**Background**

A gear shop cuts helical gears on a gear shaping machine, including internal gears, cluster gears and teeth close to a shoulder, where a hob has no room. It needs a disc-type helical shaper cutter for one gear family. The ram strokes the cutter while cutter and blank turn together.

**Goals**

- Generate module 2.5 teeth (normal), 20° pressure angle and 20° helix, to DIN 867 with a root depth of 1.25 modules: right-hand external and left-hand internal gears.
- Cut both flanks of a gear equally well.
- Accuracy to DIN 1829 class A.
- At least 1.5° clearance behind every cutting edge.
- At least 6 mm of resharpening, measured along the axis, without reworking the tooth profile.
- Cut unhardened steel at 300 strokes a minute, 30 mm stroke, under flooding oil.

**Constraints**

- Ram guide: left-hand, 872.6 mm lead.
- Spindle pilot: for a standard 44.45 mm (1 3/4 inch) cutter bore, +0.005/0 mm.
- A flat spacer behind the cutter carries a 9.525 mm (3/8 inch) face key, 2 mm proud.
- Clamp washer: 62 mm across. Washer and nut together are 9 mm thick and must sit behind the tooth tips of a new cutter. Clamp force is 25 kN.
- Roughing thrust: 2,500 N along the tooth helix. The cutter must not slip on the spindle.
- Overall height: 25 mm at most. Mass: 1 kg at most, for the ram's sake.
- Volume: 120 a year, in small lots.
- This is a premium tool: accuracy and life come before price.

**Design reasoning**

**1. What the ram guide and the cut fix**

The guide twists the cutter along its lead, so the teeth must have that same lead. The tooth count follows: 872.6 × sin 20° / (π × 2.5) = 38. The pitch diameter is 38 × 2.5 / cos 20° = 101.1 mm. The hand is left.

The load cases are:

- Speed: a crank-driven 30 mm stroke at 300 a minute peaks at π × 0.030 × 300 = 28 m/min.
- Torque: 2,500 N along a 20° helix has a sideways part of 855 N. At 52.6 mm radius, half an addendum below the tips, that is 45 N·m.
- Tilt: the axial part, 2,350 N, acts at the same radius on one side of the cutter.

**2. One solid piece of high-speed steel M2**

M2, hardened to 63 to 66 HRC, suits this speed and the shock of every stroke. Solid carbide loses on mass: roughly 100 cm³ at 14.5 g/cm³ is over 1.4 kg, above the 1 kg limit. In M2 the cutter is about 0.8 kg. It stays uncoated, since each sharpening would take a coating off the rake faces.

**3. A separate rake face for each tooth**

The simplest front is one shallow cone ground across all the teeth. On a 20° helix it gives one side edge a wedge of about 68°, measured on the pitch cylinder, and the other about 108°. The first is weak and the second scrapes, so the two flanks of the gear would differ.

Each tooth therefore gets its own flat face, square to the helix. Both side edges then have a wedge of about 88°. The face also falls 5° toward the axis, which gives the tip a 79.5° wedge in the axial plane (90 − 5 − 5.5).

The price is a step between neighbouring teeth, about 2.7 mm high at the roots, and tooth-by-tooth sharpening. The riser stands 3.8 mm from the tooth's centre line. That puts it and its 0.75 mm foot radius in the tooth gap, clear of both neighbouring edges. The step crests stand 0.6 mm above the tips, so the overall height is 22.6 mm.

**4. Relief that leaves the involute alone**

Tips and roots lie on cones of 5.5° a side, and the flanks fall away in proportion. This gives 1.9° of side relief on the pitch cylinder and about 1.8° square to the flank. A 4° cone would give only 1.3° square to the flank and miss the target. A steeper one would lose diameter faster; at 5.5° each millimetre sharpened away costs 0.19 mm.

The flanks are close to involute helicoids of about 18° and 22° helix, and the edges ground from them keep sweeping an involute of one base circle. A sharpened cutter therefore still makes the same involute, at a slightly different centre distance.

The 5° rake needs a correction. By the rake alone, the root end of an edge lies about 0.6 mm lower than the tip, where the relief has already thinned the tooth by about 0.02 mm a side. The flanks are set out so that the sloping edge itself sweeps the true involute.

**5. Tooth proportions**

- Addendum: 1.25 modules, or 3.125 mm, cuts the full root depth.
- Dedendum: 1.5 modules, or 3.75 mm, leaves about 1.2 mm over the gear's tips.
- Profile shift: +0.5 mm at the new edges, falling to about −0.16 mm at the end of life, so the cutter stays near the standard tooth throughout.
- Outside diameter: 108.3 mm at the edges. The blank, 108.5 mm at its largest, still cleans up from peeled 110 mm bar.
- Tip land: about 1.0 mm across between the corner radii on a new tooth, and wider after sharpening.
- Tip corners: 0.4 mm radii, since life comes before price. A sharp corner turns 60° at one point and would wear first; the radius leaves only about 20°, where it meets the tip. It takes the top 0.2 mm of the involute, which lies within the gear's 0.6 mm of root clearance.
- Roots: 0.8 mm radii, so that hardening finds no sharp corner.

Strength is ample. Take a fully sharpened tooth carrying all the thrust: 10.5 mm deep along the axis, 4.2 mm thick at the root, with a 5.3 mm lever. The stress is about 2,500 × 5.3 / (4.2 × 10.5² / 6) = 172 N/mm². Even doubled for the notch at the root, that is 344 N/mm², about half of the roughly 700 N/mm² that hardened M2 stands in repeated one-way bending.

**6. Height shared between clamp and sharpening**

A plain flat disc would leave the 9 mm washer and nut standing in front of the teeth. A recess with its floor 10 mm behind the tips takes them in. At 64 mm across it clears the washer by 1 mm all round and leaves over 14 mm of rim under the roots.

The web is 12 mm thick. The lowest part of the steps meets the recess wall 6.9 mm above the clamping face, and that is the sharpening life. With 22 mm from back face to tips this meets the target. Going to the full 25 mm would add life nobody asked for, and longer flanks to grind.

**7. Seating and drive**

A raised boss, 80 mm across and 4 mm high, is the only part of the back that bears on the spacer, so only that ring is lapped. It lies inside the roots, which are 91 mm across at the back, so hob and wheel run out freely.

- Tilt: 2,350 N × 52.6 mm, shared over 27.3 kN of total force, moves the resultant 4.5 mm off centre. The seat stays closed up to about 12 mm.
- Slip: 25 kN × 0.12 friction × 32 mm mean radius = 96 N·m, twice the cutting torque. The key is a second safeguard.
- Drive slot: 9.8 mm wide and 2.4 mm deep, which clears the key by 0.27 mm in width and 0.4 mm in depth. It is shallower than the boss and open at both ends, so a cutter can run straight through.
- Clamping face: flat out to 60 mm across. A round-bottomed groove, 2 mm wide and 0.8 mm deep, frees the grinding wheel from the corner.
- Bore: plain, 44.45 +0.005/0 mm, with 0.3 mm edge breaks.

**8. From bar to sharp cutter**

At 120 a year no forging or pressing die pays, so the cutter is cut from annealed bar.

1. Saw and turn the body, leaving stock on the ground faces.
2. Mill the drive slot while the steel is soft.
3. Drill the roots along their cone; the hob feeds parallel to the axis and cannot follow the taper.
4. Hob the teeth on an arbor, then mill the steps.
5. Spark-erode the corner groove and relieve the rear of the teeth, which never cuts.
6. Harden in vacuum and temper three times.
7. Grind back, bore and clamping face; lap the back.
8. Grind the tip cone, then generate the flanks over the front 10 mm, which covers the sharpening life. Round the tip corners with a profiled wheel.
9. Grind each rake face in a tilted indexing fixture.
10. Demagnetise, measure and oil. No tumbling, which would blunt the edges.

Only the bar is bought in.

**9. Mounting on the ram**

1. Clean pilot, spacer, bore and both faces.
2. Slide on the spacer, then the cutter, back first, with the key in the slot.
3. Fit the washer and tighten the nut.
4. Check run-out, then cut and measure a trial gear.

**10. Check against the brief**

| Target | Verdict |
|---|---|
| Gear data, hand and lead | Met: 38 teeth, left-hand, 872.6 mm |
| Root depth 1.25 modules | Met: 3.125 mm addendum |
| Both flanks cut equally | Met in geometry: about 88° on both edges; finish to be tested |
| DIN 1829 class A | To be tested on every cutter |
| Clearance 1.5° | Met: about 1.8° at the flanks and 5° at the tips, along the cutting path |
| Sharpening 6 mm | Met: 6.9 mm |
| Speed and duty in steel | To be tested |
| Pilot, key and washer | Met |
| Clamp behind the tips when new | Met: 10 mm for 9 mm |
| Thrust without slip | Met by calculation: 96 against 45 N·m |
| Height 25 mm | Met: 22.6 mm over the crests |
| Mass 1 kg | Met: about 0.8 kg |
| 120 a year | Met: no dies needed |
| Premium cost level | Not costed |

The trade-offs I accept:

- Flank accuracy is the main risk. Scatter of the generating grinder, estimated at 0.005 to 0.01 mm, may push some cutters out of class A, so each is graded by measurement. By the inspection instructions, one that falls outside has its flanks, tips and tip corners ground again until it measures within class A, or is scrapped; that costs grinding time and some rejects.
- Sharpening lowers the tips but not the clamp. After 1 mm the nut comes level with them, and at the end of life it stands 5.9 mm proud. Work beside wide shoulders needs a fresh cutter.

design.py (build123d, millimetres) builds the pieces and their assembly, and ends with product, the parts list, where each made piece names the folder of its shop programs. Its other words: bodies: what moves as one, the first standing still; order: each copy with the way it comes from, and how far; part_of: the larger machine; yearly: how many are made in a year; spec: the ratings, loads, sizes and flows of such a product.

FILE: design.py
from math import acos, atan, cos, pi, radians, sin, tan

from build123d import *


# Teeth, for gears to the basic rack of DIN 867
MODULE = 2.5
TEETH = 38
PRESSURE_ANGLE = 20
HELIX = -20  # left hand
ADDENDUM = 1.25 * MODULE
DEDENDUM = 1.5 * MODULE
EDGE_SHIFT = 0.2  # profile shift at the cutting edges, in modules
TIP_RELIEF = 5.5  # gives 1.9 degrees of side relief
ROOT_RADIUS = 0.8
TIP_RADIUS, TIP_ROUNDING = 0.4, 0.18  # on the tip corners, and the height of flank it takes

# Step sharpening
RAKE = 5
RISER_OFFSET = 3.8  # from a tooth's centre line to the riser of the next step
RISER_FILLET = 0.75

# Body
WIDTH = 22  # back face to the tips
BORE, BORE_TOLERANCE = 44.45, 0.005  # standard 1 3/4 inch shaper cutter bore, plus only
EDGE_BREAK = 0.3
WEB = 12  # back face to clamping face
RECESS_D = 64
GROOVE_W, GROOVE_DEPTH = 2, 0.8  # undercut round the clamping face
BOSS_D, BOSS_H = 80, 4
BOSS_FILLET = 1
BACK_CHAMFER = 2
SLOT_W, SLOT_DEPTH, SLOT_RADIUS = 9.8, 2.4, 0.5  # clears a 3/8 inch face key as hardened

CUTTING_FORCE = 2500  # newtons, roughing

PITCH_R = MODULE * TEETH / cos(radians(HELIX)) / 2
LEAD = pi * MODULE * TEETH / sin(radians(HELIX))
FLANK_SLOPE = tan(radians(PRESSURE_ANGLE)) / cos(radians(HELIX))  # in the plane of rotation
BASE_R = PITCH_R * cos(atan(FLANK_SLOPE))
GROOVE_R = (RECESS_D - GROOVE_W) / 2
BLANK_H = WIDTH + 1  # over the crests of the steps


def shift(z):
    """Profile shift in mm at height z: it falls toward the back, which relieves tips and flanks."""
    return EDGE_SHIFT * MODULE - (WIDTH - z) * tan(radians(TIP_RELIEF))


def tip_r(z):
    return PITCH_R + ADDENDUM + shift(z)


def root_r(z):
    return PITCH_R - DEDENDUM + shift(z)


def involute(r):
    pressure = acos(min(BASE_R / r, 1))
    return tan(pressure) - pressure


def flank_point(r, z, side):
    """x and y on one side (1 or -1) of the gap after the tooth on +x.
    The sloping edge sweeps a true involute along the lead, and the flank falls away behind it."""
    helix = radians(HELIX)
    half_tooth = pi / TEETH / 2 + shift(WIDTH) * FLANK_SLOPE / PITCH_R + involute(PITCH_R) - involute(r)
    edge_z = WIDTH + ((r - tip_r(WIDTH)) * tan(radians(RAKE)) + side * r * half_tooth * tan(helix)) * cos(helix) ** 2
    relief = (shift(edge_z) - shift(z)) * FLANK_SLOPE / PITCH_R
    angle = pi / TEETH + 2 * pi * (z - WIDTH) / LEAD + side * (pi / TEETH - half_tooth + relief)
    return r * cos(angle), r * sin(angle)


def rake_plane():
    """The face of the tooth on +x, from its tip: square to the helix, and falling toward the axis."""
    return Plane(Pos(tip_r(WIDTH), 0, WIDTH) * Rot(Y=-RAKE) * Rot(X=-HELIX))


def tooth_gap():
    """One gap, which twists with the lead and widens toward the back."""
    with BuildPart() as gap:
        for level in range(5):
            z = BLANK_H * level / 4
            radii = [root_r(z) + (DEDENDUM + ADDENDUM - TIP_ROUNDING) * n / 8 for n in range(9)]
            with BuildSketch(Plane.XY.offset(z)) as section:
                with BuildLine():
                    left = Spline([flank_point(r, z, 1) for r in radii])
                    right = Spline([flank_point(r, z, -1) for r in radii])
                    Line(left @ 0, right @ 0)
                    # Tip corners: each arc leaves the flank smoothly and crosses the tip at about 20 degrees
                    left_tip = JernArc(left @ 1, left % 1, TIP_RADIUS, 55)
                    right_tip = JernArc(right @ 1, right % 1, TIP_RADIUS, -55)
                    Polyline(left_tip @ 1, (left_tip @ 1) * 1.02, (right_tip @ 1) * 1.02, right_tip @ 1)
                make_face()
                fillet(section.vertices().sort_by_distance((0, 0, 0))[:2], ROOT_RADIUS)
        loft()
    return gap.part


def sharpening_step():
    """What is taken off above one rake face."""
    with BuildPart() as step:
        with Locations(rake_plane().location * Pos(MODULE, -RISER_OFFSET)):
            Box(PITCH_R - BORE / 2, 4 * MODULE, 2 * MODULE, align=(Align.MAX, Align.MIN, Align.MIN))
        fillet(step.edges().group_by(SortBy.LENGTH)[-1].sort_by(Axis.Z)[0], RISER_FILLET)
    return step.part


def make_cutter():
    gap, step = tooth_gap(), sharpening_step()
    with BuildPart() as cutter:
        # Body: back boss, relief cone, recess with its corner groove, and bore
        with BuildSketch(Plane.XZ) as section:
            with BuildLine():
                outline = Polyline(
                    (RECESS_D / 2 - GROOVE_W, WEB), (BORE / 2, WEB), (BORE / 2, 0), (BOSS_D / 2, 0), (BOSS_D / 2, BOSS_H),
                    (tip_r(BOSS_H) - BACK_CHAMFER, BOSS_H), (tip_r(BOSS_H + BACK_CHAMFER), BOSS_H + BACK_CHAMFER),
                    (tip_r(BLANK_H), BLANK_H), (RECESS_D / 2, BLANK_H), (RECESS_D / 2, WEB))
                Spline(outline @ 1, (GROOVE_R, WEB - GROOVE_DEPTH), outline @ 0)
            make_face()
            chamfer(section.vertices().group_by(Axis.X)[0], EDGE_BREAK)
            chamfer(section.vertices().sort_by_distance((BOSS_D / 2, 0))[0], EDGE_BREAK)
            fillet(section.vertices().sort_by_distance((BOSS_D / 2, BOSS_H))[0], BOSS_FILLET)
        revolve(axis=Axis.Z)
        # Relieved helical teeth
        with PolarLocations(0, TEETH):
            add(gap, mode=Mode.SUBTRACT)
        # One sharpening step a tooth
        with PolarLocations(0, TEETH):
            add(step, mode=Mode.SUBTRACT)
        # Drive slot across the back
        with BuildSketch(Plane.YZ):
            RectangleRounded(SLOT_W, 2 * SLOT_DEPTH, SLOT_RADIUS)
        extrude(amount=PITCH_R, both=True, mode=Mode.SUBTRACT)
    return cutter.part


if __name__ == "__main__":
    assembly = Compound(children=[
        Location((0, 0, 0)) * make_cutter(),  # Cutter-1
    ])

product = {
    "name": "Disc-type helical gear shaper cutter, step sharpened",
    "yearly": 120,
    "part_of": "gear shaping machine",
    "pieces": {"Cutter": {"folder": "cutter", "material": "high-speed steel M2", "finish": "ground steel"}},  # the groove and the rear of the teeth are spark-eroded
    "bodies": {"cutter": ["Cutter-1"]},
    "order": [{"put": ["Cutter-1"]}],
    "spec": {
        "size": [2 * tip_r(WIDTH), 2 * tip_r(WIDTH), WIDTH + 0.6],  # the crests stand over the tips
        "grams": 800,
        "mates": [["Cutter-1", f"shaper cutter bore {BORE}"]],
        "loads": [{"on": "Cutter-1", "newtons": CUTTING_FORCE, "way": list(-rake_plane().z_dir),
                   "at": list(rake_plane().from_local_coords((-ADDENDUM / 2, 0)))}],
    },
}
